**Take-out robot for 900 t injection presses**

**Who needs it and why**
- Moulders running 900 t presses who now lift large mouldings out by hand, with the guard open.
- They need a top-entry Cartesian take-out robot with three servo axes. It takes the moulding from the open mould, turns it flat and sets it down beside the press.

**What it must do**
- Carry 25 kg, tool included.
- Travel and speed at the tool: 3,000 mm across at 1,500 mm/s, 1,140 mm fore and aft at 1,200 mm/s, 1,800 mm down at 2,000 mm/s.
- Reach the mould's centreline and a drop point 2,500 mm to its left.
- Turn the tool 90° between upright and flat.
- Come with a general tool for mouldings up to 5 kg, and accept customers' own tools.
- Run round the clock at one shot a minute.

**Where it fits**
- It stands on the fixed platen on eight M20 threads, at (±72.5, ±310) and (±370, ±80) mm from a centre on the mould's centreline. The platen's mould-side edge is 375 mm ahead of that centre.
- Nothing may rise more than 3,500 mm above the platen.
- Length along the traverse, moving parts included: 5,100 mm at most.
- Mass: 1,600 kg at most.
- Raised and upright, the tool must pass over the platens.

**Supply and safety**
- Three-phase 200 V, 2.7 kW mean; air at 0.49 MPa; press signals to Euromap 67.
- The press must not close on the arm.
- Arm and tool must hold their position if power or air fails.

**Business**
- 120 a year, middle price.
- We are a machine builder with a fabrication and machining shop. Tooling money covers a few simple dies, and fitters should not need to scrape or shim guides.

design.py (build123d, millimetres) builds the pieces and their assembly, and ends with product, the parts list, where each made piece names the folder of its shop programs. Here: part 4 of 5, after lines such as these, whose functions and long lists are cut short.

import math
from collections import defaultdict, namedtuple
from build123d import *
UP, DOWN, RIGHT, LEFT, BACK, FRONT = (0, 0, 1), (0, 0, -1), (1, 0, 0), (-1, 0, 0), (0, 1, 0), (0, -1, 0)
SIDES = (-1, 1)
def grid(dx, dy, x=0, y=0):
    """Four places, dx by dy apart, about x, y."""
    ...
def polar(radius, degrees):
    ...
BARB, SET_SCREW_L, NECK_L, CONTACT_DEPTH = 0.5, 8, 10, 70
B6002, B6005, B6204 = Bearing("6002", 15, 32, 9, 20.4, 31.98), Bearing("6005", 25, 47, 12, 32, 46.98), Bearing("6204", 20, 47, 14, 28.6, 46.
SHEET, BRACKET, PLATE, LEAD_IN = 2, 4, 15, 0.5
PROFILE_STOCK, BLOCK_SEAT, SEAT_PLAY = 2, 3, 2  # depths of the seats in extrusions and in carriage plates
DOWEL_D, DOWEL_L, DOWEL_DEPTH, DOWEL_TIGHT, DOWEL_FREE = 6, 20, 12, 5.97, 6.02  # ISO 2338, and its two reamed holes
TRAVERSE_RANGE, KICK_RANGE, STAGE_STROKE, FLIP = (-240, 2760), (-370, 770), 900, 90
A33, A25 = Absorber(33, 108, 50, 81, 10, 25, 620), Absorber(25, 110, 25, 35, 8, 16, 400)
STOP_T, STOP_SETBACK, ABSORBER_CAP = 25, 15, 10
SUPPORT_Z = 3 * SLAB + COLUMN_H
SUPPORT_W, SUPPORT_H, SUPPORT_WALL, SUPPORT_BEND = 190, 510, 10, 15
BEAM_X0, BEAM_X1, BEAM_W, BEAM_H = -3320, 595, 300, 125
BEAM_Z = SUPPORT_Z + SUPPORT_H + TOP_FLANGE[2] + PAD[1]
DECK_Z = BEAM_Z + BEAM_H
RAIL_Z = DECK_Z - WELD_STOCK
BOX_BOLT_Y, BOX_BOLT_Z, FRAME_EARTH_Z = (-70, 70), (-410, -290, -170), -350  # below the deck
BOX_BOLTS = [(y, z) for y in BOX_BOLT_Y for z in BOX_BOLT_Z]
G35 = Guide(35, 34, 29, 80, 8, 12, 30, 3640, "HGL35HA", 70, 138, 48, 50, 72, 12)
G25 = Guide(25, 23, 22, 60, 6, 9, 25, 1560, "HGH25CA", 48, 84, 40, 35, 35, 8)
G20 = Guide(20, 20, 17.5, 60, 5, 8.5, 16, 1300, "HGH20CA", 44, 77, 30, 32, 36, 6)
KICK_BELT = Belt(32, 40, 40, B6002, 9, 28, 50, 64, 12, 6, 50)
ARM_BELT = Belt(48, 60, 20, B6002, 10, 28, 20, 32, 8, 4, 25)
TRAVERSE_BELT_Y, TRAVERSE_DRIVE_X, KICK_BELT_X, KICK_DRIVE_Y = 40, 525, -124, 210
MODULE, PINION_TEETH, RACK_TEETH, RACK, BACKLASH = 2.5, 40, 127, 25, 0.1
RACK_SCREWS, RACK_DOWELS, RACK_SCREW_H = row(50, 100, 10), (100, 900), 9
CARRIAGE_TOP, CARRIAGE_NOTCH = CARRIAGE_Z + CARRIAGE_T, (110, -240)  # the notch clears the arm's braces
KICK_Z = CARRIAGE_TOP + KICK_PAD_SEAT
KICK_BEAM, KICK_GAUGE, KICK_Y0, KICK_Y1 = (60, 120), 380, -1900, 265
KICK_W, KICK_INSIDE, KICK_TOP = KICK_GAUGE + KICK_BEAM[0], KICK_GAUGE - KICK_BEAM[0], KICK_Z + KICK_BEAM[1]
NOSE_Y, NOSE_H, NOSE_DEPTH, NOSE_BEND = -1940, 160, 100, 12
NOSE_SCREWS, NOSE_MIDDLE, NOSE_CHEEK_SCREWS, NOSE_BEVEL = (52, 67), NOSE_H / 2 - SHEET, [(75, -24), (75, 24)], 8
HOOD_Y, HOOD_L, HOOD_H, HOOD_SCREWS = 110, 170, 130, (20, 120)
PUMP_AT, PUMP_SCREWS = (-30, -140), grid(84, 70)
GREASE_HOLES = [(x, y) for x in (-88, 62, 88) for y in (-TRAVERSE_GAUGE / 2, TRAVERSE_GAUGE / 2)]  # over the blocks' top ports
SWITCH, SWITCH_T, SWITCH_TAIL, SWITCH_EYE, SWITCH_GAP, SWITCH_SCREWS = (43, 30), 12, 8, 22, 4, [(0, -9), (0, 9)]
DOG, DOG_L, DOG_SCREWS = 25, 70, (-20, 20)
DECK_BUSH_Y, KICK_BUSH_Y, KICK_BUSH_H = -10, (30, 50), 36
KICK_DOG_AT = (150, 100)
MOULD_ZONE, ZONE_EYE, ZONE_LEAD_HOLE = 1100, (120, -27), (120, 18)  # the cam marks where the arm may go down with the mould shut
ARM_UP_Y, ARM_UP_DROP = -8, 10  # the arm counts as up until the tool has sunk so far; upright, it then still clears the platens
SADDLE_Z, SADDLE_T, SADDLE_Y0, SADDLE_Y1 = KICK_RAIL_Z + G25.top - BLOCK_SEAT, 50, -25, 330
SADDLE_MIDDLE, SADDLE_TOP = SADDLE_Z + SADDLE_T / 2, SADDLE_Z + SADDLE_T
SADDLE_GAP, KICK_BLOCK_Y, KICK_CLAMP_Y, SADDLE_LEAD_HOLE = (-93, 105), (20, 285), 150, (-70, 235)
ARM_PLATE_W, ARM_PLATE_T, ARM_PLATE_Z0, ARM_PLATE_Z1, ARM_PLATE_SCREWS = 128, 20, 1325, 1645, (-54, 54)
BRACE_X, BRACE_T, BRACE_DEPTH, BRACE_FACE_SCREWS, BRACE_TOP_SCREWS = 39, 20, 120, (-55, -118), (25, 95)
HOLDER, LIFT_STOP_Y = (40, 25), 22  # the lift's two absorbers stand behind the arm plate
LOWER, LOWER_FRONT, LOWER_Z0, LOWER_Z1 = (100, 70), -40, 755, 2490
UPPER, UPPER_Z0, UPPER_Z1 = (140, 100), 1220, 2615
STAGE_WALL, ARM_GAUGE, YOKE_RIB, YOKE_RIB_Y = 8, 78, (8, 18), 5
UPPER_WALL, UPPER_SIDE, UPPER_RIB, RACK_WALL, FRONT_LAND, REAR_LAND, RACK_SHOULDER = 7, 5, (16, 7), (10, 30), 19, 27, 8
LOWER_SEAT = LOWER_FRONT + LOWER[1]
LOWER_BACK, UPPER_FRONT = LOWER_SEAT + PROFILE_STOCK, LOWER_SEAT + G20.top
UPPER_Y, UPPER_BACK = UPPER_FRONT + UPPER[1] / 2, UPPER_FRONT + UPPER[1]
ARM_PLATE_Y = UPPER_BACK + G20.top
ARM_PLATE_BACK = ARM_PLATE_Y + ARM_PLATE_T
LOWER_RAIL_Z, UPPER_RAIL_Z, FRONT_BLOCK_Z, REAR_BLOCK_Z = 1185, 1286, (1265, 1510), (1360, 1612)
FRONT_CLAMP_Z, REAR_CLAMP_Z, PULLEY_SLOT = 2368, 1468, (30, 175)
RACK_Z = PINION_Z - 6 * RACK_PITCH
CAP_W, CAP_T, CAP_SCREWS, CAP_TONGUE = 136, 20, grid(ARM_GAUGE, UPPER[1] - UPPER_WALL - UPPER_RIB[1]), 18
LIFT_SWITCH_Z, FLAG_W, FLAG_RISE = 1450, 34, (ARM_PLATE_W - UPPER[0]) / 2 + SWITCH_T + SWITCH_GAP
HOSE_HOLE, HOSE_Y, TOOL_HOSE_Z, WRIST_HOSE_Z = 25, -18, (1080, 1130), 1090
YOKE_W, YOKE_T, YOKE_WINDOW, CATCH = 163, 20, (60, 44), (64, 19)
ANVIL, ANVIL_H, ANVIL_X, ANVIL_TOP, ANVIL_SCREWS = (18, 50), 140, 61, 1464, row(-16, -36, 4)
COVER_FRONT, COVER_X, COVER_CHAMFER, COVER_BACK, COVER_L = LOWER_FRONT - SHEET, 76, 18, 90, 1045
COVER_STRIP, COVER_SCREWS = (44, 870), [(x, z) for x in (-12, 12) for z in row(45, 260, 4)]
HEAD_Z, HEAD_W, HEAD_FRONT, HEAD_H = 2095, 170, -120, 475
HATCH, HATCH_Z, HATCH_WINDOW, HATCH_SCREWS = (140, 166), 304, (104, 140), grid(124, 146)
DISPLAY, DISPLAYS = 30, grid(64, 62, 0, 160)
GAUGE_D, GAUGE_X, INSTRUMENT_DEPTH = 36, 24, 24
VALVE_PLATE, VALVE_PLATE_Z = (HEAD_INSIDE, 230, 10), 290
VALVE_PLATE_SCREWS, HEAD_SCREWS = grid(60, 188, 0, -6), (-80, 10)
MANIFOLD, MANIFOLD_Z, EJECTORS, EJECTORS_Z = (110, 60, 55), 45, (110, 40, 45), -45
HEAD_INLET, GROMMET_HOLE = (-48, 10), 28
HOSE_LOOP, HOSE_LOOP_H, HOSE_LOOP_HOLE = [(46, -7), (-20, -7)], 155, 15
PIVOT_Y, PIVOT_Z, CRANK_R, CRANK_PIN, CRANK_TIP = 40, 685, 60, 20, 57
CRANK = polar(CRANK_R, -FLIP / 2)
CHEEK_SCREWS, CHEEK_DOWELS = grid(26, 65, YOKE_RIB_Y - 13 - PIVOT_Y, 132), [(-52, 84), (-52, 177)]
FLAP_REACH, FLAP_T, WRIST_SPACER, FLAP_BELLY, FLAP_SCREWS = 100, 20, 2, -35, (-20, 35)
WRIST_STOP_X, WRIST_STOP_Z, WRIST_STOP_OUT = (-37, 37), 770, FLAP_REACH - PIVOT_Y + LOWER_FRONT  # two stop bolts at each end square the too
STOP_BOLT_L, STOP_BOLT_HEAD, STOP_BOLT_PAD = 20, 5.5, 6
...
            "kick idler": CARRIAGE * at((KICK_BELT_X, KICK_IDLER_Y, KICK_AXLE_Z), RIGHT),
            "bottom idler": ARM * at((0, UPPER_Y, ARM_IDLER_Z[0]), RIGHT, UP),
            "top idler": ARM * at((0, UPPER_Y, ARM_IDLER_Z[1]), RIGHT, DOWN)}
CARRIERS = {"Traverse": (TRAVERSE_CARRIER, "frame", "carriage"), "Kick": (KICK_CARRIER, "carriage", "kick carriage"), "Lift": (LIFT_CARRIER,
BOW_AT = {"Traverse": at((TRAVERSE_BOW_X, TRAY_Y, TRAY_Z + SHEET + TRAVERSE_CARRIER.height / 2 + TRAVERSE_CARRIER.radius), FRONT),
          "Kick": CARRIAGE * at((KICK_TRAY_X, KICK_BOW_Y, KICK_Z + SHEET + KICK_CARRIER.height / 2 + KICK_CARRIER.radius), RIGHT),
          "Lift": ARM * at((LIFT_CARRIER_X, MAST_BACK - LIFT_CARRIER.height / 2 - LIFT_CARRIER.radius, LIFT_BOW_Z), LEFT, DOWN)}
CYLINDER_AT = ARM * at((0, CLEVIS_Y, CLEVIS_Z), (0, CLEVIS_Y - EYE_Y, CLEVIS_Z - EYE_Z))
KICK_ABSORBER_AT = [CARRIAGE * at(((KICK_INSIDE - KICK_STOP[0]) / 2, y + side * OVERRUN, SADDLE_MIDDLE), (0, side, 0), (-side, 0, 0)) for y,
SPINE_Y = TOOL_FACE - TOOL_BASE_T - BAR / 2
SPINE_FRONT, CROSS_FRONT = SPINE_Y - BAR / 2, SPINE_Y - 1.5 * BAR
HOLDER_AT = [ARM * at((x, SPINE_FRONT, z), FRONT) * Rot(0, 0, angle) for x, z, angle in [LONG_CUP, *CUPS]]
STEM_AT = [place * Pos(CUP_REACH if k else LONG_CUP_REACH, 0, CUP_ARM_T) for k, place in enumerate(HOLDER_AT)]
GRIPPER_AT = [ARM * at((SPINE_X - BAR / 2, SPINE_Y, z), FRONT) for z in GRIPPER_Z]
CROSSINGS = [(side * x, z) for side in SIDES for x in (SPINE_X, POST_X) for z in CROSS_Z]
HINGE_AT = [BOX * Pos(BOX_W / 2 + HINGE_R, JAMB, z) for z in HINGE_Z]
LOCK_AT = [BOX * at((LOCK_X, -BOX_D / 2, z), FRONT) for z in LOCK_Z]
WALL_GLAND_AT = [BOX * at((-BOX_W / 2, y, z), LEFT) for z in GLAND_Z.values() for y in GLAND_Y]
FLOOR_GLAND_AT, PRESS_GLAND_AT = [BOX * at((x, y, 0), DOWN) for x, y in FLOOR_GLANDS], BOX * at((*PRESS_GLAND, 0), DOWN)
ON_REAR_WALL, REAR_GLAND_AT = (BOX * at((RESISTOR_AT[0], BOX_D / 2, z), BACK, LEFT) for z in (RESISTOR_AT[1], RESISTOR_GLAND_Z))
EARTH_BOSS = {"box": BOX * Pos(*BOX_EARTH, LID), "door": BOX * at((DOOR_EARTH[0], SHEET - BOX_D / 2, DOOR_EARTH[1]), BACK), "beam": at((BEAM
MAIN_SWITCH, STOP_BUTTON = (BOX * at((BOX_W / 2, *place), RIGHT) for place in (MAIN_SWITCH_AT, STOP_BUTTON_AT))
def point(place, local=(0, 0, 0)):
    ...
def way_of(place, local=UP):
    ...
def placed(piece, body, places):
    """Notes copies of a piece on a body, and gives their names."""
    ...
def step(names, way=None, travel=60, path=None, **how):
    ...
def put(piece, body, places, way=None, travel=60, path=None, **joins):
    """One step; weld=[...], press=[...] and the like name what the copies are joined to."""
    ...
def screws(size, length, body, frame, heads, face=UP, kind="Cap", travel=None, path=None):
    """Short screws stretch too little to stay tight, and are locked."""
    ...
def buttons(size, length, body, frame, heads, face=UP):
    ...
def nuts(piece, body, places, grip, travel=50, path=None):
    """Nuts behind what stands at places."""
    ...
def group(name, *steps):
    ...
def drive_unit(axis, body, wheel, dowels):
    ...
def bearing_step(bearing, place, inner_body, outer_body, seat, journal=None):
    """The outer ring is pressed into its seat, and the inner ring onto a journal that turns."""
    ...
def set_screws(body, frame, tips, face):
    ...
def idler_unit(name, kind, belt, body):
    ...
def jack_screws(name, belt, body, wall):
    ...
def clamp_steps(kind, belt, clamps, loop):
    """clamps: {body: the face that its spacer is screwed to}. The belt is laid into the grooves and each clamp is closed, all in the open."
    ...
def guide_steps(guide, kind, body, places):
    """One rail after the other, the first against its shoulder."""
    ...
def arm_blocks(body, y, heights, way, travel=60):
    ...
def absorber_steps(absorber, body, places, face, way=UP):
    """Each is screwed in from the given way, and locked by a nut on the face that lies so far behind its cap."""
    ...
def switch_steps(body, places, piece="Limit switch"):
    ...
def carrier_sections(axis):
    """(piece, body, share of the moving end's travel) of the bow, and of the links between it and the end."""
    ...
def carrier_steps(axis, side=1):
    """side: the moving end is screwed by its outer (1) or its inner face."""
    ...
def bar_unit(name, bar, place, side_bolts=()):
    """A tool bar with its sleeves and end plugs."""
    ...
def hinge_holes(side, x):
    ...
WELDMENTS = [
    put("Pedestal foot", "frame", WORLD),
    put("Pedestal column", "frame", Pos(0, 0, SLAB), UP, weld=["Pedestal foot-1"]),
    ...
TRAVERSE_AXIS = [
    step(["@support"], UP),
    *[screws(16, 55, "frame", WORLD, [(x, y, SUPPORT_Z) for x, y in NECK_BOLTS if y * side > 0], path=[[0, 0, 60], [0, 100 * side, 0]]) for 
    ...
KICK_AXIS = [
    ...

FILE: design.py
    *clamp_steps("Kick", KICK_BELT, {"kick carriage": ARM * at((KICK_BELT_X, KICK_CLAMP_Y, SADDLE_Z), DOWN, BACK)}, ("carriage", IDLER_AT["kick idler"])),
    *switch_steps("carriage", [CARRIAGE * at((KICK_INSIDE / 2, y, KICK_Z + KICK_SWITCH_H), LEFT, UP) for y in KICK_SWITCH_Y]),
    put("Cable bush", "carriage", [CARRIAGE * at((KICK_INSIDE / 2, y, KICK_Z + KICK_BUSH_H), LEFT) for y in KICK_SWITCH_Y + KICK_BUSH_Y], LEFT, press=["Right kick beam-1"]),
    drive_unit("Lift", "kick carriage", "Lift pinion", [ARM * Pos(x, y, SADDLE_TOP) for x, y in dowels_between(LIFT_DRIVE_SCREWS)]),
    group("arm mount",
          put("Kick plate", "kick carriage", ARM * Pos(0, 0, SADDLE_Z)),
          put("Cable bush", "kick carriage", ARM * Pos(*SADDLE_LEAD_HOLE, SADDLE_TOP), UP, press=["Kick plate-1"]),
          put("Switch dog", "kick carriage", ARM * at((*KICK_DOG_AT, SADDLE_Z), DOWN, BACK), DOWN),
          screws(6, 60, "kick carriage", ARM, level(KICK_DOG_SCREWS, SADDLE_TOP)),
          put("Arm brace", "kick carriage", [ARM * at((side * BRACE_X, ARM_PLATE_BACK, SADDLE_Z), RIGHT) for side in SIDES], DOWN),
          screws(10, 60, "kick carriage", ARM, level(BRACE_SCREWS, SADDLE_TOP - 11)),
          put("Arm plate", "kick carriage", ARM * at((0, ARM_PLATE_Y, ARM_PLATE_Z0), BACK, LEFT), FRONT, 250),
          screws(10, 45, "kick carriage", ARM, [(x, ARM_PLATE_Y, z) for x, z in ARM_PLATE_HOLES], FRONT),
          put("Absorber holder", "kick carriage", ARM * Pos(*LIFT_STOP, ARM_PLATE_Z0 - HOLDER[1]), DOWN),
          screws(10, 45, "kick carriage", ARM, [(side * BRACE_X, LIFT_STOP[1], ARM_PLATE_Z0 - HOLDER[1]) for side in SIDES], DOWN),
          *absorber_steps(A25, "kick carriage", [ARM * Pos(*LIFT_STOP, LIFT_TIPS[0])], ARM_PLATE_Z0 - HOLDER[1] - LIFT_TIPS[0], DOWN),
          *absorber_steps(A25, "kick carriage", [ARM * at((*LIFT_STOP, LIFT_TIPS[1]), DOWN)], LIFT_TIPS[1] - SADDLE_TOP, DOWN),
          *switch_steps("kick carriage", [ARM * at((-ARM_PLATE_W / 2, ARM_PLATE_Y + ARM_PLATE_T / 2, LIFT_SWITCH_Z), LEFT, FRONT)]),
          *switch_steps("kick carriage", [ARM * at((*ARM_UP_SWITCH, SADDLE_TOP), UP, LEFT)], "Safety switch")),
    step(["@arm mount"], UP, 330),
    screws(G25.bolt, 45, "kick carriage", ARM, level(KICK_BLOCK_SCREWS, SADDLE_TOP - 9)),
    screws(6, 80, "kick carriage", ARM, level(KICK_CLAMP_SCREWS, SADDLE_TOP)),
    step(["@lift drive"], UP, 150),
    screws(10, 65, "kick carriage", ARM, level(LIFT_DRIVE_SCREWS, SADDLE_Z), DOWN),
    *absorber_steps(A25, "carriage", KICK_ABSORBER_AT, A25.reach + STOP_SETBACK + STOP_T),
    put("Grease pump", "carriage", CARRIAGE * Pos(*PUMP_AT, CARRIAGE_TOP), UP, 200),
    screws(6, 20, "carriage", CARRIAGE, level(PUMP_HOLES, CARRIAGE_TOP + 8)),
    put("Drive hood", "carriage", CARRIAGE * at((0, HOOD_Y, KICK_TOP), FRONT), UP),
    buttons(5, 10, "carriage", CARRIAGE, [(x, HOOD_Y + y, KICK_TOP + SHEET) for x in KICK_X for y in HOOD_SCREWS]),
    put("Nose cover", "carriage", CARRIAGE * at((0, NOSE_Y, KICK_Z), RIGHT), FRONT, 120),
    buttons(5, 10, "carriage", CARRIAGE, [(x, NOSE_Y + y, KICK_Z - SHEET) for x in KICK_X for y in NOSE_SCREWS], DOWN),
    *[each for side in SIDES for each in (
        put("Nose cheek", "carriage", CARRIAGE * at((side * KICK_W / 2, NOSE_Y, KICK_Z + NOSE_MIDDLE), (side, 0, 0)), (side, 0, 0)),
        screws(5, 25, "carriage", CARRIAGE, [(side * (KICK_W / 2 + PLATE), NOSE_Y + y, KICK_Z + NOSE_MIDDLE + z) for y, z in NOSE_CHEEK_SCREWS], (side, 0, 0)))],
]

TELESCOPE = [
    group("lower stage",
          put("Lower stage", "lower stage", ARM * Pos(0, 0, LOWER_Z0)),
          *[put("Stage grommet", "lower stage", [ARM * at((side * LOWER[0] / 2, HOSE_Y, z), (side, 0, 0)) for z in heights], (side, 0, 0), snap=["Lower stage-1"])
            for side, heights in zip(SIDES, ([WRIST_HOSE_Z], TOOL_HOSE_Z))],
          *guide_steps(G20, "Arm", "lower stage", [ARM * at((x, LOWER_SEAT, LOWER_RAIL_Z), BACK, UP) for x in ARM_RAIL_X]),
          put("Catch yoke", "lower stage", ARM * Pos(0, 0, LOWER_Z1), UP),
          screws(10, 45, "lower stage", ARM, level(YOKE_SCREWS, LOWER_Z1 + YOKE_T)),
          *absorber_steps(A25, "lower stage", [ARM * Pos(x, y, CATCH_Z) for x, y in CATCHES], LOWER_Z1 + YOKE_T - CATCH_Z),
          put("Carrier horn", "lower stage", ARM * at((0, LOWER_BACK + BRACKET, LOWER_Z1), FRONT), BACK),
          buttons(6, 16, "lower stage", ARM, [(x, LOWER_BACK + BRACKET, z) for x, z in HORN_SCREWS], BACK)),
    idler_unit("bottom idler", "Telescope", ARM_BELT, "upper stage"),
    idler_unit("top idler", "Telescope", ARM_BELT, "upper stage"),
    *[group(f"{name} end",
            put("Stage cap", "upper stage", ARM * Pos(0, UPPER_Y, z)),
            step([f"@{name} idler"], way),
            put("Nut M8", "upper stage", [ARM * at((x, UPPER_Y, end), way) for x in jacks(ARM_BELT)], FRONT, 120),  # each turns with its jack screw, as its collar
            jack_screws(f"{name} idler", ARM_BELT, "upper stage", CAP_T)) for name, z, end, way in (("bottom", UPPER_Z0 - CAP_T, UPPER_Z0, UP), ("top", UPPER_Z1, UPPER_Z1, DOWN))],
    group("telescope",
          put("Upper stage", "upper stage", ARM * Pos(0, UPPER_Y, UPPER_Z0)),
          arm_blocks("upper stage", LOWER_SEAT, FRONT_BLOCK_Z, FRONT),
          screws(G20.bolt, 12, "upper stage", ARM, [(x, UPPER_FRONT + UPPER_WALL, z) for x, z in FRONT_BLOCK_SCREWS], BACK, travel=120),
          put("Catch anvil", "upper stage", [ARM * Pos(side * ANVIL_X, UPPER_FRONT - PROFILE_STOCK - ANVIL[1] / 2, ANVIL_TOP) for side in SIDES], FRONT),
          screws(6, 60, "upper stage", ARM, [(x, UPPER_FRONT - PROFILE_STOCK - ANVIL[1], z) for x, z in ANVIL_HOLES], FRONT),
          *guide_steps(G20, "Arm", "upper stage", [ARM * at((x, UPPER_BACK, UPPER_RAIL_Z), BACK, UP) for x in ARM_RAIL_X]),
          arm_blocks("kick carriage", UPPER_BACK, REAR_BLOCK_Z, DOWN, 450),
          put("Dowel", "upper stage", [ARM * at((UPPER[0] / 2 - RACK_WALL[0], RACK_SCREW_Y, RACK_Z + z), RIGHT) for z in RACK_DOWELS], RIGHT, 20, press=["Upper stage-1"]),
          put("Lift rack", "upper stage", ARM * at(((UPPER[0] + RACK) / 2, UPPER_BACK - RACK, RACK_Z), BACK, UP), RIGHT),
          screws(6, 35, "upper stage", ARM, [(UPPER[0] / 2 + RACK, RACK_SCREW_Y, RACK_Z + z) for z in RACK_SCREWS], RIGHT),
          put("Switch flag", "upper stage", [ARM * at((-UPPER[0] / 2, FLAG_Y, z), UP, BACK) for z in FLAG_Z], LEFT),
          buttons(4, 10, "upper stage", ARM, [(-UPPER[0] / 2 - SHEET, FLAG_Y, z + s) for z in FLAG_Z for _, s in SWITCH_SCREWS], LEFT),
          step(["@bottom end"], DOWN, 180),
          screws(8, 40, "upper stage", ARM * Pos(0, UPPER_Y), level(CAP_SCREWS, UPPER_Z0 - CAP_T), DOWN),
          step(["@top end"], UP, 180),
          screws(8, 40, "upper stage", ARM * Pos(0, UPPER_Y), level(CAP_SCREWS, UPPER_Z1 + CAP_T)),
          *clamp_steps("Telescope", ARM_BELT, {"lower stage": ARM * at((0, LOWER_BACK, FRONT_CLAMP_Z), BACK, UP),
                                               "kick carriage": ARM * at((0, ARM_PLATE_Y - PROFILE_STOCK, REAR_CLAMP_Z), FRONT, UP)}, ("upper stage", IDLER_AT["bottom idler"])),
          step(["@lower stage"], UP, 1900),
          screws(ARM_BELT.bolt, 35, "lower stage", ARM, [(x, LOWER_SEAT - STAGE_WALL, z) for x, z in FRONT_CLAMP_SCREWS], FRONT, travel=110)),
    step(["@telescope"], path=[[0, -250, 0], [0, 0, 900]]),
    screws(G20.bolt, 25, "kick carriage", ARM, [(x, ARM_PLATE_BACK, z) for x, z in REAR_BLOCK_SCREWS], BACK, travel=200),
    screws(ARM_BELT.bolt, 35, "kick carriage", ARM, [(x, ARM_PLATE_Y + STAGE_WALL, z) for x, z in REAR_CLAMP_SCREWS], BACK, travel=200),
]

WRIST_AT = ARM * at((0, PIVOT_Y, PIVOT_Z), RIGHT)
CHEEK_AT = {"Left": ARM * at((-LOWER[0] / 2 - PLATE, PIVOT_Y, PIVOT_Z), RIGHT), "Right": ARM * at((LOWER[0] / 2 + PLATE, PIVOT_Y, PIVOT_Z), LEFT, FRONT)}
WRIST = [
    put("Cylinder bracket", "lower stage", ARM * Pos(0, CLEVIS_Y, CLEVIS_Z), BACK),
    screws(6, 20, "lower stage", ARM, [(x, LOWER_BACK + CLEVIS_FOOT[1], CLEVIS_Z + z) for x, z in CLEVIS_SCREWS], BACK),
    *[put(piece, "lower stage", [ARM * at((x, y, WRIST_STOP_Z), way) * Pos(0, 0, out) for x in WRIST_STOP_X], way) for y, way in ((LOWER_FRONT, FRONT), (LOWER_BACK, BACK))
      for piece, out in (("Jam nut M8", 0), ("Stop bolt", WRIST_STOP_OUT - STOP_BOLT_PAD - STOP_BOLT_HEAD))],
    step(placed("Wrist cylinder", "cylinder", CYLINDER_AT) + placed("Wrist cylinder rod", "rod", CYLINDER_AT), BACK, 100),
    put("Telescope axle", "lower stage", ARM * at((0, CLEVIS_Y, CLEVIS_Z), RIGHT), RIGHT, 80),
    set_screws("lower stage", ARM, [((fork_gap(ARM_BELT) + ARM_BELT.ear) / 2, CLEVIS_Y + B6002.bore / 2, CLEVIS_Z)], BACK),
    group("flap",
          put("Tool plate", "flap", ARM * at((0, TOOL_FACE + PLATE, TOOL_Z), FRONT)),
          put("Dowel", "flap", [ARM * at((x, TOOL_FACE + DOWEL_DEPTH, TOOL_Z + z), FRONT) for x, z in TOOL_DOWELS], FRONT, 20, press=["Tool plate-1"]),
          put("Wrist crank", "flap", [WRIST_AT * Pos(0, 0, side * FLAP_X) for side in SIDES], BACK),
          put("Wrist pin", "flap", WRIST_AT, RIGHT, 140),
          screws(8, 25, "flap", ARM, [(x, TOOL_FACE + 9, TOOL_Z + z) for x, z in TOOL_PLATE_SCREWS], FRONT),
          set_screws("flap", WRIST_AT, [(0, -B6005.bore / 2, side * FLAP_X) for side in SIDES], FRONT),
          *[put("Spacer 6005", "flap", place * Pos(0, 0, PLATE), way_of(place, DOWN)) for place in CHEEK_AT.values()]),
    step(["@flap"], FRONT, 200),
    put("Eye spacer", "flap", [WRIST_AT * at((*CRANK, side * (FLAP_X - FLAP_T / 2)), (0, 0, -side)) for side in SIDES], DOWN),
    put("Crank pin", "flap", WRIST_AT * Pos(*CRANK), RIGHT, 120),
    set_screws("flap", WRIST_AT, [(*polar(CRANK_R + CRANK_PIN / 2, -FLIP / 2), side * FLAP_X) for side in SIDES], (*polar(1, -FLIP / 2), 0)),
    *[each for side, (hand, place) in zip(SIDES, CHEEK_AT.items()) for each in (
        group(f"{hand.lower()} cheek",
              put(f"{hand} wrist cheek", "lower stage", place),
              put("Dowel", "lower stage", [ARM * at((side * (LOWER[0] / 2 + DOWEL_DEPTH), PIVOT_Y + y, PIVOT_Z + z), (-side, 0, 0)) for y, z in CHEEK_DOWELS],
                  (-side, 0, 0), 20, press=[f"{hand} wrist cheek-1"]),
              bearing_step(B6005, place * Pos(0, 0, PLATE - B6005.width), "flap", "lower stage", f"{hand} wrist cheek-1", "Wrist pin-1")),
        step([f"@{hand.lower()} cheek"], way_of(place, DOWN)))],
    *[screws(8, 25, "lower stage", WRIST_AT, level(CHEEK_SCREWS, side * (LOWER[0] / 2 + PLATE)), (0, 0, side)) for side in SIDES],
    put("Tool coupling", "lower stage", ARM * at((LOWER[0] / 2, HOSE_Y, TOOL_COUPLING_Z), RIGHT), RIGHT),
    buttons(4, 10, "lower stage", PLACES["Tool coupling"][0], level(ears(TOOL_COUPLING), EAR_T)),
]

ARM_COVERS = [
    group("cover",
          put("Arm cover", "lower stage", ARM * Pos(0, 0, UPPER_Z0)),
          put("Switch dog", "lower stage", ARM * at((COVER_X, ARM_UP_Y, ARM_DOG_Z), RIGHT, UP), RIGHT),
          buttons(6, 10, "lower stage", ARM, [(COVER_X - SHEET, ARM_UP_Y, ARM_DOG_Z + z) for z in DOG_SCREWS], LEFT)),
    step(["@cover"], FRONT, 150),
    put("Cover strip", "lower stage", ARM * at((0, COVER_FRONT, UPPER_Z0), FRONT), FRONT),
    buttons(5, 10, "lower stage", ARM, [(x, COVER_FRONT - SHEET, UPPER_Z0 + z) for x, z in COVER_SCREWS], FRONT),
    put("Valve plate", "lower stage", ON_VALVE_PLATE * Pos(0, 0, -VALVE_PLATE[2]), FRONT),
    screws(5, 16, "lower stage", ON_VALVE_PLATE, level(VALVE_PLATE_SCREWS, 0)),
    put("Valve manifold", "lower stage", ON_VALVE_PLATE * Pos(0, MANIFOLD_Z), FRONT),
    put("Ejector bank", "lower stage", ON_VALVE_PLATE * Pos(0, EJECTORS_Z), FRONT),
    buttons(4, 10, "lower stage", ON_VALVE_PLATE, level(ears(MANIFOLD, 0, MANIFOLD_Z) + ears(EJECTORS, 0, EJECTORS_Z), EAR_T)),
    group("fitted head",
          step(["@head"]),
          put("Clinch nut", "lower stage", [ON_HEAD * at((x, HEAD_FRONT + SHEET, HATCH_Z + z), BACK) for x, z in HATCH_SCREWS], BACK, 250, press=["Head front-1"]),
          put("Vacuum switch", "lower stage", [ON_HEAD * at((x, HEAD_FRONT, z), FRONT) for x, z in DISPLAYS], FRONT, snap=["Head front-1"]),
          put("Pressure gauge", "lower stage", [ON_HEAD * at(place, CHIN_WAY) for place in GAUGES], way_of(at(GAUGES[0], CHIN_WAY)), snap=["Head front-1"]),
          put("Grommet", "lower stage", ON_HEAD * Pos(*HEAD_INLET, HEAD_H), UP, snap=["Head front-1"]),
          put("Hose grommet", "lower stage", [ON_HEAD * Pos(x, y, HEAD_H) for x, y in HOSE_LOOP], UP, snap=["Head front-1"])),
    step(["@fitted head"], FRONT, 250),
    *[buttons(5, 10, "lower stage", ON_VALVE_PLATE, [(side * HEAD_W / 2, y, -VALVE_PLATE[2] / 2) for y in HEAD_SCREWS], (side, 0, 0)) for side in SIDES],
    put("Head hatch", "lower stage", ON_HEAD * at((0, HEAD_FRONT, HATCH_Z), FRONT), FRONT),
    buttons(4, 10, "lower stage", ON_HEAD, [(x, HEAD_FRONT - SHEET, HATCH_Z + z) for x, z in HATCH_SCREWS], FRONT),
]

ON_SUPPORT = at((AIR_UNIT_AT[0], SUPPORT_W / 2, SUPPORT_Z + AIR_UNIT_AT[1]), BACK, LEFT)
JUNCTION_AT = CARRIAGE * Pos(JUNCTION_X, TRAY_FOOT_Y, KICK_Z)
CABLE_WAYS = [
    *carrier_steps("Traverse"),
    put("Cable duct", "frame", at((DUCT_X0, SUPPORT_W / 2, DUCT_Z), RIGHT), BACK, 100),
    buttons(5, 10, "frame", WORLD, [(DUCT_X0 + x, SUPPORT_W / 2 + SHEET, DUCT_Z + DUCT_SCREW_H) for x in DUCT_SCREWS], BACK),
    put("Air unit", "frame", ON_SUPPORT, BACK, 100),
    buttons(4, 10, "frame", ON_SUPPORT, level(ears(AIR_UNIT), EAR_T)),
    put("Tray bar", "carriage", [CARRIAGE * Pos(KICK_X[0], y, KICK_Z) for y in TRAY_BAR_Y], DOWN),
    screws(6, 16, "carriage", CARRIAGE, [(KICK_X[0] + x, y, KICK_Z - TRAY_BAR[2]) for x in TRAY_BAR_SCREWS for y in TRAY_BAR_Y], DOWN),
    put("Tray foot", "carriage", CARRIAGE * at((-KICK_W / 2, TRAY_FOOT_Y, KICK_Z), FRONT), LEFT),
    screws(6, 16, "carriage", CARRIAGE, [(-KICK_W / 2 - TRAY_FOOT_T, TRAY_FOOT_Y + y, KICK_Z + z) for y, z in TRAY_FOOT_SCREWS], LEFT),
    put("Kick tray", "carriage", CARRIAGE * at((KICK_TRAY_X, KICK_TRAY_Y0, KICK_Z), FRONT), UP, 200),
    buttons(5, 8, "carriage", CARRIAGE, [(KICK_TRAY_X + x, y, KICK_Z + SHEET) for y in (*TRAY_BAR_Y, TRAY_FOOT_Y) for x in TRAY_SCREWS]),
    put("Junction box", "carriage", JUNCTION_AT, UP),
    buttons(4, 10, "carriage", JUNCTION_AT, level(ears(JUNCTION), EAR_T)),
    put("Bow guide", "carriage", CARRIAGE * Pos(-KICK_W / 2, BOW_GUIDE_Y, KICK_Z), UP, 100),
    screws(6, 16, "carriage", CARRIAGE, [(-KICK_W / 2 - BRACKET, BOW_GUIDE_Y + y, KICK_Z + z) for y, z in BOW_GUIDE_SCREWS], LEFT),
    put("Carrier shelf", "kick carriage", ARM * at((0, 0, SADDLE_TOP), FRONT), UP),
    screws(6, 16, "kick carriage", ARM, level(SHELF_SCREWS, SADDLE_TOP + BRACKET)),
    *carrier_steps("Kick"),
    step(["@mast"], BACK, 100),
    screws(6, 20, "kick carriage", ARM, level(MAST_HOLES, SADDLE_TOP + MAST_FOOT[2])),
    *carrier_steps("Lift", -1),
]

BOARD_ON = ON_PANEL * Pos(*BOARD_AT, STANDOFF - PANEL[2])
CONTROL_BOX = [
    step(["@box"], RIGHT),
    put("Backing bar", "frame", [at((BEAM_X1 + PLATE + SHEET + BACKING_BAR[1] / 2, y, BOX_Z), UP, BACK) for y in BOX_BOLT_Y], path=[[60, 0, 0], [0, -BOX_D, 0]]),
    screws(10, 25, "frame", WORLD, [(BEAM_X1 + PLATE + SHEET + BACKING_BAR[1], y, DECK_Z + z) for y, z in BOX_BOLTS], RIGHT, path=[[60, 0, 0], [0, -BOX_D, 0]]),
    put("Cable gland", "frame", WALL_GLAND_AT, LEFT, 20),
    nuts("Lock nut M20", "frame", WALL_GLAND_AT, SHEET, path=[[45, 0, 0], [0, 0, 10], [0, -BOX_D, 0]]),
    put("Cable gland", "frame", FLOOR_GLAND_AT, DOWN, 20),
    nuts("Lock nut M20", "frame", FLOOR_GLAND_AT, LID, path=[[0, 0, 40], [0, -160, 0]]),
    put("Press cable gland", "frame", PRESS_GLAND_AT, DOWN, 20),
    nuts("Lock nut M25", "frame", [PRESS_GLAND_AT], LID, path=[[0, 0, 40], [0, -160, 0]]),
    put("Cable gland", "frame", REAR_GLAND_AT, BACK, 20),
    nuts("Lock nut M20", "frame", [REAR_GLAND_AT], SHEET, BOX_D),
    put("Clinch nut", "frame", [BOX * at((x, BOX_D / 2 - SHEET, z), FRONT) for x, z in RESISTOR_SCREWS], FRONT, BOX_D, press=["Box far wall-1"]),
    put("Braking resistor", "frame", ON_REAR_WALL, BACK),
    buttons(4, 10, "frame", ON_REAR_WALL, level(grid(*RESISTOR_FEET), EAR_T)),
    group("panel",
          put("Mounting panel", "frame", ON_PANEL),
          put("Standoff", "frame", [BOARD_ON * Pos(x, y, -STANDOFF) for x, y in BOARD_SCREWS], BACK, press=["Mounting panel-1"]),
          put("Relay board", "frame", BOARD_ON, FRONT),
          screws(3, 8, "frame", BOARD_ON, level(BOARD_SCREWS, BOARD[2])),
          *[put(piece, "frame", ON_PANEL * Pos(*place), FRONT, 200) for piece, (_, place) in GEAR.items()],
          buttons(4, 10, "frame", ON_PANEL, [(*p, EAR_T) for size, place in GEAR.values() for p in ears(size, *place)]),
          put("Earth stud", "frame", ON_PANEL * at((*EARTH_AT, -PANEL[2]), DOWN), BACK),
          put("Nut M6", "frame", ON_PANEL * Pos(*EARTH_AT), FRONT)),
    step(["@panel"], path=[[0, -20, 0], [0, 0, -40], [0, -BOX_D, 0]]),
    *[put("Earth screw", "frame", EARTH_BOSS[name] * Pos(0, 0, BOSS_H), path=[way_of(EARTH_BOSS[name], (0, 0, 50)), [0, -BOX_D, 0]]) for name in ("box", "beam")],
    screws(8, 16, "frame", ON_PANEL, level(PANEL_SCREWS, 0)),
    *[put("Filter fan", "frame", BOX * at((side * BOX_W / 2, FAN_Y[side], FAN_Z), (side, 0, 0)), (side, 0, 0), snap=[wall])
      for side, wall in zip(SIDES, ("Box near wall-1", "Box far wall-1"))],
    put("Signal lamp", "frame", BOX * Pos(*LAMP_AT, BOX_H), UP),
    nuts("Lock nut M22", "frame", PLACES["Signal lamp"], LID),
    put("Main switch", "frame", MAIN_SWITCH, RIGHT),
    put("Stop button", "frame", STOP_BUTTON, RIGHT),
    nuts("Lock nut M22", "frame", [MAIN_SWITCH, STOP_BUTTON], SHEET),
    *[put(f"{name} contacts", "frame", place, path=[[-50, 0, 0], [0, -200, 0]], snap=[f"{name}-1"]) for name, place in (("Main switch", MAIN_SWITCH), ("Stop button", STOP_BUTTON))],
    put("Clinch nut", "frame", [BOX * at(p, LEFT) for p in hinge_holes(1, BOX_W / 2 - SHEET)], LEFT, 40, press=["Box far wall-1"]),
    group("door",
          put("Box door", "door", BOX),
          put("Tapped boss", "door", EARTH_BOSS["door"], BACK, weld=["Box door-1"]),
          put("Earth screw", "door", EARTH_BOSS["door"] * Pos(0, 0, BOSS_H), BACK),
          put("Clinch nut", "door", [BOX * at(p, LEFT) for p in hinge_holes(-1, BOX_W / 2 - SHEET)], LEFT, 40, press=["Box door-1"]),
          put("Door gasket", "door", BOX * at((0, SHEET - BOX_D / 2, BOX_H / 2), BACK), BACK, glue=["Box door-1"]),
          *[step(placed("Lock housing", "door", place) + placed("Lock spindle", f"lock {k}", place), FRONT) for k, place in enumerate(LOCK_AT, 1)],
          nuts("Lock nut M22", "door", LOCK_AT, SHEET),
          *[put("Lock cam", f"lock {k}", place * Pos(0, 0, -LOCK_GRIP), BACK) for k, place in enumerate(LOCK_AT, 1)],
          *[buttons(5, 10, f"lock {k}", place, [(0, 0, -LOCK_GRIP - BRACKET)], DOWN) for k, place in enumerate(LOCK_AT, 1)]),
    step(["@door"], path=[[20, 0, 0], [0, -60, 0]]),
    *[step(placed("Hinge box leaf", "frame", place) + placed("Hinge door leaf", "door", place), RIGHT) for place in HINGE_AT],
    buttons(4, 10, "frame", BOX, hinge_holes(1, BOX_W / 2 + BRACKET), RIGHT),
    buttons(4, 10, "door", BOX, hinge_holes(-1, BOX_W / 2 + BRACKET), RIGHT),
    put("Mains plug", "frame", Pos(*PLUG_AT[0]), FRONT),
    put("Press plug", "frame", Pos(*PLUG_AT[1]), RIGHT),
    put("Pendant plug", "frame", Pos(*PLUG_AT[2]), RIGHT),
    put("Air coupling", "frame", Pos(*COUPLING_AT), LEFT),
]

SPLITTER_AT = ARM * at((0, CROSS_FRONT, CROSS_Z[0]), FRONT)
TOOL = [
    bar_unit("left spine", "Left tool spine", ARM * Pos(-SPINE_X, SPINE_Y, TOOL_Z)),
    bar_unit("right spine", "Right tool spine", ARM * Pos(SPINE_X, SPINE_Y, TOOL_Z), GRIPPER_BOLTS),
    *[bar_unit(name, "Tool post", ARM * Pos(side * POST_X, SPINE_Y, CROSS_Z[0])) for name, side in zip(("left post", "right post"), SIDES)],
    *[bar_unit(bar.lower(), bar, ARM * at((0, SPINE_FRONT - BAR / 2, z), RIGHT, DOWN)) for bar, z in zip(("Lower cross bar", "Upper cross bar"), CROSS_Z)],
    group("tool",
          step(["@lower cross bar"]),
          put("Vacuum splitter", "flap", SPLITTER_AT, FRONT),
          screws(6, 40, "flap", ARM, [(side * SPLITTER_SCREW, SPINE_FRONT, CROSS_Z[0]) for side in SIDES], BACK),
          *[step([f"@{name}"], BACK) for name in ("left spine", "right spine", "left post", "right post")],
          step(["@upper cross bar"], FRONT),
          put("Cross plate", "flap", [ARM * at((x, CROSS_FRONT, z), FRONT) for x, z in CROSSINGS], FRONT),
          screws(6, 75, "flap", ARM, [(x, CROSS_FRONT - BRACKET, z) for x, z in CROSSINGS], FRONT),
          nuts("Nut M6", "flap", PLACES["Cross plate"], 2 * BAR, 12),
          put("Long holder", "flap", HOLDER_AT[0], FRONT),
          put("Short holder", "flap", HOLDER_AT[1:], FRONT),
          screws(6, 45, "flap", WORLD, [point(place, (0, 0, CUP_ARM_T)) for place in HOLDER_AT], FRONT),
          nuts("Nut M6", "flap", HOLDER_AT, BAR, 12),
          put("Cup stem", "flap", STEM_AT, FRONT),
          nuts("Nut M10", "flap", STEM_AT, CUP_ARM_T),
          *[put("Suction cup", "flap", place * Pos(0, 0, STEM_L), FRONT, snap=[f"Cup stem-{k}"]) for k, place in enumerate(STEM_AT, 1)],
          *[step(placed("Sprue gripper", "flap", place) + placed("Sprue gripper slide", f"gripper {k}", place), FRONT) for k, place in enumerate(GRIPPER_AT, 1)],
          screws(6, 40, "flap", WORLD, [point(place, (BAR, y, 0)) for place in GRIPPER_AT for y in GRIPPER_SCREWS], RIGHT),
          put("Tool base", "flap", ARM * at((0, TOOL_FACE, TOOL_Z), FRONT), BACK),
          screws(6, 40, "flap", ARM, [(side * SPINE_X, SPINE_FRONT, z) for side in SIDES for z in TOOL_BOLT_Z], FRONT)),
    step(["@tool"], FRONT),
    screws(8, 25, "flap", ARM, [(x, TOOL_FACE - TOOL_BASE_T, TOOL_Z + z) for x, z in TOOL_SCREWS], FRONT),
]

ORDER = WELDMENTS + TRAVERSE_AXIS + KICK_AXIS + TELESCOPE + WRIST + ARM_COVERS + CABLE_WAYS + CONTROL_BOX + TOOL


# ---------------------------------------------------------------- cables and hoses


def on(body, frame, *corners):
    """Corners (x, y, z) or (x, y, z, radius) of a cable's way on one body, or of a bend that flexes between a pair of bodies."""
    return [(body, Vector(point(frame, corner[:3])), corner[3] if len(corner) > 3 else None) for corner in corners]


def cable(d, finish, *legs):
    """Straight between the corners, and round them at four diameters' radius."""
    corners = [corner for leg in legs for corner in leg]
    through = [(corners[0][0], corners[0][1], (corners[1][1] - corners[0][1]).normalized())]
    for (_, before, _), (body, corner, radius), (_, after, _) in zip(corners, corners[1:], corners[2:]):
        come, go = (corner - before).normalized(), (after - corner).normalized()
        room = min((corner - through[-1][1]).length, (after - corner).length * (1 if after is corners[-1][1] else 0.5))
        cut = min((radius or 4 * d) * math.tan(math.radians(come.get_angle(go)) / 2), room)
        first, second = (body, body) if isinstance(body, str) else body
        through += [(first, corner - come * cut, come), (second, corner + go * cut, go)]
    through.append((corners[-1][0], corners[-1][1], through[-1][2]))
    through = through[:1] + [b for a, b in zip(through, through[1:]) if (b[1] - a[1]).length > 0.5]
    return {"d": d, "finish": finish, "through": [[body, [round(v, 1) for v in p], [round(v, 3) for v in way]] for body, p, way in through]}


POWER, SIGNAL, AIR, WIRE, EARTH = "black rubber", "#3c3f42 plastic", "#2b3a55 plastic", "#274b9f plastic", "#7fae2e plastic"
Line = namedtuple("Line", "d finish duct lane turn kick_lane lift_lane")
AIR_LINE, BUS_LINE = Line(10, AIR, (14, 26), -35, 200, -24, 5), Line(9, SIGNAL, (14, 9), -20, 184, -8, -5.5)
LIFT_LINES = (Line(11, POWER, (34, 9), 8, 152, 24, None), Line(7, SIGNAL, (54, 9), -6, 168, 8, None))
KICK_LINES = (Line(9, POWER, (34, 26), 35, 90, None, None), Line(7, SIGNAL, (54, 26), 22, 130, None, None))


def round_bow(axis, lane):
    (carrier, fixed, moving), place = CARRIERS[axis], BOW_AT[axis]
    r, (bow, *links) = carrier.radius, [body for _, body, _ in carrier_sections(axis)]
    return (on(fixed, place, (carrier.fixed * carrier.pitch, -r, lane)) + on(bow, place, (-r, -r, lane, r), (-r, r, lane, r))
            + [corner for k, body in enumerate(links, 1) for corner in on(body, place, (section_start(carrier, k) + r + k * carrier.pitch / 2, r, lane))]
            + on(moving, place, (carrier.moving * carrier.pitch, r, lane)))


def out_of_box(unit, gland, k):
    """From the underside of a unit, through a gland, to just outside the box."""
    (_, height, _), (x, z) = GEAR[unit]
    return on("frame", BOX, (x, GLAND_Y[k], PANEL_Z + z - height / 2), (x, GLAND_Y[k], GLAND_Z[gland]), (-BOX_W / 2 - 90, GLAND_Y[k], GLAND_Z[gland]))


def to_carriage(line, start=DUCT_X0 + DUCT_L + 40):
    """Along the duct and through the traverse carrier, to behind the carriage."""
    y, z = SUPPORT_W / 2 + line.duct[0], DUCT_Z + line.duct[1]
    return (on("frame", WORLD, (start, y, z), (DUCT_X0 - 30, y, z), (TRAY_X0 + TRAY_L + 25, TRAY_Y + line.lane, LOWER_RUN_Z))
            + round_bow("Traverse", -line.lane) + on("carriage", CARRIAGE, (line.turn, TRAY_Y + line.lane, UPPER_RUN_Z)))


def to_kick_carriage(line):
    x, y, z = KICK_TRAY_X + line.kick_lane, 330 - line.kick_lane, KICK_Z + SHEET + KICK_CARRIER.height / 2
    return on("carriage", CARRIAGE, (line.turn, y, UPPER_RUN_Z), (line.turn, y, z), (x, y, z)) + round_bow("Kick", line.kick_lane)


def to_head(line):
    x, y, rear, over = LIFT_CARRIER_X + line.lift_lane, 250 - line.kick_lane, MAST_BACK - LIFT_CARRIER.height / 2, SADDLE_TOP + 45
    return (on("kick carriage", ARM, (KICK_TRAY_X + line.kick_lane, y, SHELF_RUN_Z), (-215, y, over), (x, y, over), (x, rear, over + 80))
            + round_bow("Lift", -line.lift_lane)
            + on("lower stage", ON_HEAD, (x, HEAD_INLET[1], HEAD_H + 20), (x, HEAD_INLET[1], HEAD_H - 36, 30), (x, -80, HEAD_H - 52, 40), (x, -80, MANIFOLD_TOP)))


def from_valves(x, y):
    """From the manifold, over the yoke, and down through its window at x, y."""
    return on("lower stage", ON_HEAD, (x, -60, MANIFOLD_TOP), (x, -60, OVER_YOKE + y / 2, 18), (x, y, OVER_YOKE + y / 2, 18), (x, y, 0))


def from_ejectors(side, k):
    """From one side of the bank up into the top of the head."""
    x, z = side * (EJECTORS[0] / 2 + 20), 10 + 8 * k
    return on("lower stage", ON_VALVE_PLATE, (side * EJECTORS[0] / 2, EJECTORS_Z, z), (x, EJECTORS_Z, z), (x, OVER_YOKE - VALVE_PLATE_Z - 4 * k, z))


def out_of_arm(z, x, off):
    """Down the lower stage, and out to x through the grommet at z; off: y and z from the grommet's middle."""
    y = HOSE_Y + off[0]
    return on("lower stage", ARM, (-off[1] * math.copysign(1, x), y, z + 150), (-off[1] * math.copysign(1, x), y, z - off[1]), (x, y, z - off[1], abs(x) - LOWER[0] / 2 - 2))


def to_coupling(grommet, x, off):
    return out_of_arm(TOOL_HOSE_Z[grommet], x, off) + on("lower stage", ARM, (x, HOSE_Y + off[0], TOOL_COUPLING_Z + TOOL_COUPLING[1] / 2))


def from_coupling(x, y):
    """Down to the wrist, and forward in a bow that straightens as the tool flips."""
    return (on("lower stage", ARM, (x, HOSE_Y + y, TOOL_COUPLING_Z - TOOL_COUPLING[1] / 2), (x, HOSE_Y + y, 890), (x, WRIST_BOW_Y + y, 760))
            + on(("lower stage", "flap"), ARM, (x, WRIST_BOW_Y + y, WRIST_BOW_Z - y, WRIST_BOW_R + y)))


def to_cylinder(off, *corners):
    return out_of_arm(WRIST_HOSE_Z, -76, off) + on("lower stage", ARM, (-76, 25, WRIST_HOSE_Z - 30 - off[1])) + on("cylinder", CYLINDER_AT, *corners)


def earth_lug(name, body, angle):
    return on(body, EARTH_BOSS[name], (*polar(28, angle), BOSS_H + 30), (*polar(22, angle), BOSS_H + 2), (*polar(6, angle), BOSS_H + 2))


def over_left_beam(y, k):
    """From the carriage, under the kick belt and over the beam, to a port of the junction box."""
    x, top = KICK_X[0] + KICK_BEAM[0] / 2 + 6, KICK_TOP + 12
    return (on("carriage", CARRIAGE, (x, y, KICK_Z + KICK_BUSH_H), (x, y, top), (JUNCTION_X + 40, y, top))
            + on("carriage", JUNCTION_AT, (0, 8 * k - 8, top - KICK_Z), (0, 8 * k - 8, JUNCTION[2])))


def terminal(unit, x=0, y=0):
    (_, _, depth), place = GEAR[unit]
    return place[0] + x, place[1] + y, depth


def jumper(d, finish, start, end, height):
    return cable(d, finish, on("frame", ON_PANEL, start, (*start[:2], height), (*end[:2], height), end))


def to_panel(end, height):
    return on("frame", ON_PANEL, (*end[:2], height), end)


def socket(axis, body, k, lead=50):
    x, y, z = motor_sockets(DRIVES[axis])[k]
    return on(body, MOTOR_AT[axis], (x, y + lead, z), (x, y, z))


def switch_lead(k, body, lead=20, piece="Limit switch"):
    return on(body, PLACES[piece][k], (-SWITCH_TAIL, 0, SWITCH_T / 2), (-SWITCH_TAIL - lead, 0, SWITCH_T / 2))


def from_junction(lane, y):
    """Through the kick carrier, and up over the kick carriage at y."""
    x = KICK_TRAY_X + lane
    return (on("carriage", JUNCTION_AT, (lane - 8, -16, JUNCTION[2]), (lane - 8, -16, JUNCTION[2] + 30)) + on("carriage", CARRIAGE, (x, -130, KICK_Z + 80), (x, -250, KICK_Z + 20))
            + round_bow("Kick", lane) + on("kick carriage", ARM, (x, y, SHELF_RUN_Z), (-240, y, SADDLE_TOP + 22)))


def cup_hose(k, place):
    x, _, z = point(ARM.inverse() * place)
    tail = on("flap", place, (0, 0, -STEM_TAIL - 28), (0, 0, -STEM_TAIL))
    y, behind = CROSS_FRONT - 7, SPINE_FRONT - CUP_ARM_T + STEM_TAIL + 28
    if z > CROSS_Z[0]:
        port = math.copysign(30, x)
        return cable(4, POWER, on("flap", ARM, (port, y, CROSS_Z[0] + 15), (port, y, CROSS_Z[0] + 60), (x, y, z - 190), (x, behind, z - 70)), tail)
    port, lane, turn = 7 * k - 24, [LONG_CUP, *CUPS][k][0] + 5 * (k % 4) - 5, CROSS_Z[0] - 32
    return cable(4, POWER, on("flap", ARM, (port, y, CROSS_Z[0] - 15), (port, y, turn), (port, behind, turn), (lane, behind, turn - 30), (lane, behind, z + 40)), tail)


LOWER_RUN_Z = TRAY_Z + SHEET + TRAVERSE_CARRIER.height / 2
UPPER_RUN_Z, SHELF_RUN_Z = LOWER_RUN_Z + 2 * TRAVERSE_CARRIER.radius, SADDLE_TOP - KICK_CARRIER.height / 2
MANIFOLD_TOP, OVER_YOKE = VALVE_PLATE_Z + MANIFOLD_Z + MANIFOLD[1] / 2, LOWER_Z1 + YOKE_T + 22 - HEAD_Z
VACUUM_LANES = grid(7, 7)
BOARD_PLUG = {name: (BOARD_AT[0] + x, BOARD_AT[1] + y, STANDOFF - PANEL[2] + BOARD[2]) for name, (x, y) in BOARD_PLUGS.items()}
PRESS_CORES = (*BOARD_PLUG["ejector back"][:2], 80)  # where the press cable's sheath ends
AMPLIFIERS = ("Traverse amplifier", "Kick amplifier", "Lift amplifier")

CABLES = [
    # mains, press interface, pendant and earths
    cable(11, POWER, on("frame", WORLD, (*PLUG_AT[0], PLUG_H), (*PLUG_AT[0], 220, 300)), on("frame", FLOOR_GLAND_AT[0], (0, 0, 70, 150), (0, 0, -MAIN_SWITCH_AT[1])),
          on("frame", MAIN_SWITCH, (-7, 0, -130), (-7, 0, -CONTACT_DEPTH))),
    cable(16, POWER, on("frame", WORLD, (*PLUG_AT[1], PLUG_H), (*PLUG_AT[1], 220, 300)), on("frame", PRESS_GLAND_AT, (0, 0, 70, 150), (0, 0, -420)), to_panel(PRESS_CORES, 230)),
    *[cable(4, WIRE, on("frame", ON_PANEL, PRESS_CORES), to_panel(BOARD_PLUG[name], 35)) for name in SIGNALS[1:]],
    *[cable(5, SIGNAL, on("frame", ON_PANEL, PRESS_CORES, (PRESS_CORES[0] - 20, PRESS_CORES[1] + 20, height)), to_panel(end, height))
      for end, height in ((terminal("Safety relay", 0, -18), 182), (terminal("Motion controller", 15, -5), 176), (terminal("Mould area relay", 0, -30), 190))],
    cable(9, POWER, on("frame", WORLD, (*PLUG_AT[2], PLUG_H), (*PLUG_AT[2], 220, 300)), on("frame", FLOOR_GLAND_AT[1], (0, 0, 70, 150), (0, 0, -450)),
          to_panel(terminal("Motion controller", -15, -5), 220)),
    jumper(3, WIRE, terminal("Motion controller", -15, 25), terminal("Safety relay", 0, 30), 165),
    cable(4, EARTH, on("frame", FLOOR_GLAND_AT[0], (0, 0, -NECK_L), (0, 0, -60)), earth_lug("box", "frame", 180)),
    cable(4, EARTH, earth_lug("box", "frame", 60)[::-1], to_panel((*EARTH_AT, 8), 240)),
    cable(4, EARTH, earth_lug("box", "frame", 120)[::-1], earth_lug("beam", "frame", -90)),
    cable(4, EARTH, earth_lug("box", "frame", 0)[::-1], on("frame", BOX, (170, -120, 40), (170, -120, 150)), earth_lug("door", "door", 0)),
    cable(9, POWER, on("frame", MAIN_SWITCH, (7, 0, -CONTACT_DEPTH), (7, 0, -110)), to_panel(terminal("Circuit breaker", 0, 15), 250)),
    # 200 V to the amplifiers and the 24 V supply
    jumper(7, POWER, terminal("Circuit breaker", 0, -15), terminal("Line filter", 0, -15), 115),
    jumper(7, POWER, terminal("Line filter", 0, 15), terminal("First contactor", 0, 15), 125),
    jumper(7, POWER, terminal("First contactor"), terminal("Second contactor"), 125),
    *[jumper(7, POWER, terminal("Second contactor", 12 * k - 12, -18), terminal(unit, 0, 70), 205 + 9 * k) for k, unit in enumerate(AMPLIFIERS)],
    jumper(5, POWER, terminal("Line filter", 0, -45), terminal("Power supply", 15, 35), 145),
    # one DC link joins the amplifiers, and the lift amplifier's chopper feeds the resistor
    *[jumper(7, POWER, terminal(unit, 12, 50), terminal(neighbour, -8, 50), 205) for unit, neighbour in zip(AMPLIFIERS, AMPLIFIERS[1:])],
    cable(9, POWER, on("frame", REAR_GLAND_AT, (0, 125, -70), (0, 0, -70), (0, 0, 62), (0, RESISTOR_AT[1] - RESISTOR[1] / 2 - RESISTOR_GLAND_Z, 62))),
    # 24 V, stop circuit and servo bus
    jumper(3, WIRE, terminal("Power supply", 0, 10), terminal("Motion controller", 0, 10), 140),
    jumper(3, WIRE, terminal("Power supply", -15, 35), terminal("Safety relay", 0, -25), 140),
    jumper(3, WIRE, terminal("Safety relay", 14, -20), BOARD_PLUG["supply"], 145),
    jumper(3, WIRE, terminal("Safety relay", 14, -30), terminal("Terminal block", 10, 60), 205),
    jumper(3, WIRE, terminal("Power supply", -15, 25), terminal("Mould area relay", 0, -20), 132),
    jumper(5, SIGNAL, terminal("Terminal block", -10, 40), terminal("Mould area relay", 0, -10), 240),
    jumper(3, WIRE, terminal("Mould area relay"), terminal("Motion controller", -15, 45), 150),
    *[jumper(4, WIRE, BOARD_PLUG[name], terminal("Mould area relay", 0, 12 + 12 * k), 210 + 8 * k) for k, name in enumerate(("mould free", "mould close"))],
    jumper(3, WIRE, terminal("Power supply", 0, -35), terminal("Terminal block", -10, 60), 190),
    jumper(3, WIRE, terminal("Safety relay", 0, 20), terminal("First contactor", -12, 20), 150),
    jumper(3, WIRE, terminal("Safety relay", 0, 10), terminal("Second contactor", -12, 10), 135),
    jumper(3, WIRE, terminal("Safety relay", 0, -10), BOARD_PLUG["brake"], 170),
    jumper(5, SIGNAL, terminal("Motion controller", 0, 40), BOARD_PLUG["inputs"], 158),
    jumper(3, WIRE, BOARD_PLUG["brake"], terminal("Lift amplifier", 15, 20), 195),
    jumper(3, WIRE, BOARD_PLUG["brake"], terminal("Traverse amplifier", 15, 20), 199),
    jumper(5, SIGNAL, terminal("Motion controller", 0, -25), terminal("Terminal block", 10, 40), 250),
    *[jumper(5, SIGNAL, terminal("Motion controller", 12 * k - 12, -50), terminal(unit, 0, -20), 195) for k, unit in enumerate(AMPLIFIERS)],
    cable(5, SIGNAL, on("frame", STOP_BUTTON, (0, 0, -CONTACT_DEPTH), (0, 0, -110)), to_panel(terminal("Safety relay"), 270)),
    cable(5, SIGNAL, on("frame", BOX, (*LAMP_AT, BOX_H - NECK_L), (*LAMP_AT, BOX_H - 70)), to_panel(terminal("Motion controller", 15, 55), 280)),
    *[cable(4, WIRE, on("frame", place, (0, 0, -FAN_DEPTH), (0, 0, -FAN_DEPTH - 20)), on("frame", ON_PANEL, (170 * side, 60, 260)), to_panel(terminal("Power supply", -15, -10 * k), 260))
      for k, (side, place) in enumerate(zip(SIDES, PLACES["Filter fan"]))],
    # motors and encoders; the power cables of traverse and lift also carry their brakes' pairs
    *[cable(d, finish, on("frame", BOX, (-125, GLAND_Y[k], PANEL_Z - 125), (-125, GLAND_Y[k], GLAND_Z["traverse"]), (-BOX_W / 2 - 42, GLAND_Y[k], GLAND_Z["traverse"])),
            socket("Traverse", "frame", k)) for k, (d, finish) in enumerate(((11, POWER), (7, SIGNAL)))],
    *[cable(line.d, line.finish, out_of_box("Kick amplifier", "kick", k), to_carriage(line),
            on("carriage", CARRIAGE, (line.turn, 385, UPPER_RUN_Z), (line.turn, 385, KICK_AXLE_Z + 112)), socket("Kick", "carriage", k)) for k, line in enumerate(KICK_LINES)],
    *[cable(line.d, line.finish, out_of_box("Lift amplifier", "lift", k), to_carriage(line), to_kick_carriage(line),
            on("kick carriage", ARM, (KICK_TRAY_X + line.kick_lane, 345 + 15 * k, SHELF_RUN_Z), (-150, 345 + 15 * k, 1690), (150, 345 + 15 * k, 1690)),
            socket("Lift", "kick carriage", k, 70)) for k, line in enumerate(LIFT_LINES)],
    # field bus with 24 V, and compressed air, to the head
    cable(BUS_LINE.d, SIGNAL, out_of_box("Terminal block", "signal", 0), to_carriage(BUS_LINE), to_kick_carriage(BUS_LINE), to_head(BUS_LINE)),
    cable(16, POWER, on("frame", WORLD, (*COUPLING_AT, COUPLING_H), (*COUPLING_AT, 120), (-375, 0, 190), (-262, 0, 480), (-215, 190, 540), (-170, 190, 680)),
          on("frame", ON_SUPPORT, (150, 20, 14), (AIR_UNIT[0] / 2, 20, 14))),
    cable(AIR_LINE.d, AIR, on("frame", ON_SUPPORT, (-AIR_UNIT[0] / 2, 20, 14), (-330, 20, 14)), to_carriage(AIR_LINE, 330), to_kick_carriage(AIR_LINE), to_head(AIR_LINE)),
    cable(6, SIGNAL, out_of_box("Terminal block", "switch", 0), on("frame", ON_SUPPORT, (-400, 105, 25), (-32, 105, 25), (-32, 40 + AIR_SWITCH_H, 25))),
    # limit switches, whose cables run inside the beams, and the two safety switches
    *[cable(4, SIGNAL, switch_lead(k, "frame", DECK_BUSH_Y - y - SWITCH_TAIL),
            on("frame", WORLD, (x, DECK_BUSH_Y, BEAM_Z + 11 + 5 * k), (435, DECK_BUSH_Y, BEAM_Z + 11 + 5 * k), (435, 118, BEAM_Z + 20 + 5 * k),
               (470, 128, BEAM_Z + 44 + 5 * k), (470, 162, BEAM_Z + 44 + 5 * k), (470, 162, 1100), (470, BOX_Y + GLAND_Y[1], 990)),
            out_of_box("Terminal block", "switch", 1)[::-1]) for k, (x, y) in enumerate(TRAVERSE_SWITCHES)],
    *[cable(4, SIGNAL, switch_lead(2 + k, "carriage", 14), on("carriage", CARRIAGE * Pos(0, 0, KICK_Z + KICK_BUSH_H), (138, y, 26), (138, y, 0), (KICK_X[1], y, 0), (KICK_X[1], out, 0)),
            over_left_beam(out, k)) for k, (y, out) in enumerate(zip(KICK_SWITCH_Y, KICK_BUSH_Y))],
    cable(4, SIGNAL, from_junction(0, SADDLE_LEAD_HOLE[1]), on("kick carriage", ARM, (*SADDLE_LEAD_HOLE, SADDLE_TOP + 22)), switch_lead(4, "kick carriage", 27)[::-1]),
    cable(4, SIGNAL, switch_lead(0, "carriage", 15, "Safety switch"), on("carriage", CARRIAGE, (*ZONE_LEAD_HOLE, KICK_Z + KICK_BUSH_H)), over_left_beam(ZONE_LEAD_HOLE[1], 3)),
    cable(4, SIGNAL, from_junction(15, 334), on("kick carriage", ARM, (168, 334, SADDLE_TOP + 22), (168, 280, SADDLE_TOP + SWITCH_T / 2)), switch_lead(1, "kick carriage", 20, "Safety switch")[::-1]),
    cable(7, SIGNAL, out_of_box("Terminal block", "signal", 1), to_carriage(Line(7, SIGNAL, (44, 17), 15, 141, None, None)),
          on("carriage", CARRIAGE, (141, 368, UPPER_RUN_Z), (141, 368, KICK_Z + 30), (JUNCTION_X, 368, KICK_Z + 30)), on("carriage", JUNCTION_AT, (0, JUNCTION[1] / 2, 30))),
    # the grease pump feeds the traverse blocks, which the carriage hides; the other blocks have side nipples, and the rack lies open
    cable(4, SIGNAL, on("carriage", CARRIAGE * Pos(PUMP_AT[0] - 22, 0, KICK_Z + KICK_BUSH_H), (0, PUMP_AT[1] + 40, 0), (0, 62, 0)), over_left_beam(62, 2)),
    *[cable(4, AIR, on("carriage", CARRIAGE * Pos(0, 0, CARRIAGE_TOP + 20), *[(PUMP_AT[0] + 6 * k - 10, PUMP_AT[1] + lead, 0) for lead in (40, 60)], (x, PUMP_AT[1] + 60, 0), (x, y, 0)),
            on("carriage", CARRIAGE, (x, y, RAIL_Z + G35.top - 1))) for k, (x, y) in enumerate(GREASE_HOLES)],
    # in the head: air and signals to ejectors, vacuum switches and gauges
    *[cable(6, finish, on("lower stage", ON_VALVE_PLATE, (x, MANIFOLD_Z - MANIFOLD[1] / 2, 14), (x, EJECTORS_Z + EJECTORS[1] / 2, 14))) for x, finish in ((-35, AIR), (35, SIGNAL))],
    *[cable(4, AIR, on("lower stage", place, (0, 0, -INSTRUMENT_DEPTH), (0, 0, -INSTRUMENT_DEPTH - (14 if k > 3 else 18 + 8 * (k % 2 == 0)))),
            on("lower stage", ON_VALVE_PLATE, (x, EJECTORS_Z - 40, 12), (x, EJECTORS_Z - EJECTORS[1] / 2, 12)))
      for k, (place, x) in enumerate(zip(PLACES["Vacuum switch"] + PLACES["Pressure gauge"], (-44, -32, 44, 32, -20, 20)))],
    *[cable(3, SIGNAL, on("lower stage", ON_HEAD, (x + 9 * side, HEAD_FRONT + INSTRUMENT_DEPTH, z), (x + 9 * side, y, z), (66 * side, y, z + 20),
                          (66 * side, y, MANIFOLD_TOP - 30), (side * MANIFOLD[0] / 2, y, MANIFOLD_TOP - 30)))
      for (x, z), side, y in zip(DISPLAYS, (-1, -1, 1, 1), (-78, -84, -78, -84))],
    # down inside the lower stage, where nothing flexes: wrist cylinder, rod lock and reed switches
    *[cable(d, AIR, from_valves(x, y), to_cylinder(off, (port[0] - 35, -35, port[2]), (port[0] - 35, 0, port[2]), port))
      for d, (x, y), off, port in zip((6, 6, 4), ((-24, -18), (-17, -18), (-11, -18)), ((-3.5, 3.5), (3.5, 3.5), (0, -6)), CYLINDER_PORTS)],
    *[cable(4, SIGNAL, from_valves(x, -18), to_cylinder((off, -3), (-70, 20, -40), (-30, reed[1] + 22, reed[2] + 30), (0, reed[1] + 22, reed[2]), reed))
      for x, off, reed in zip((-6, -1), (-5, 5), REEDS)],
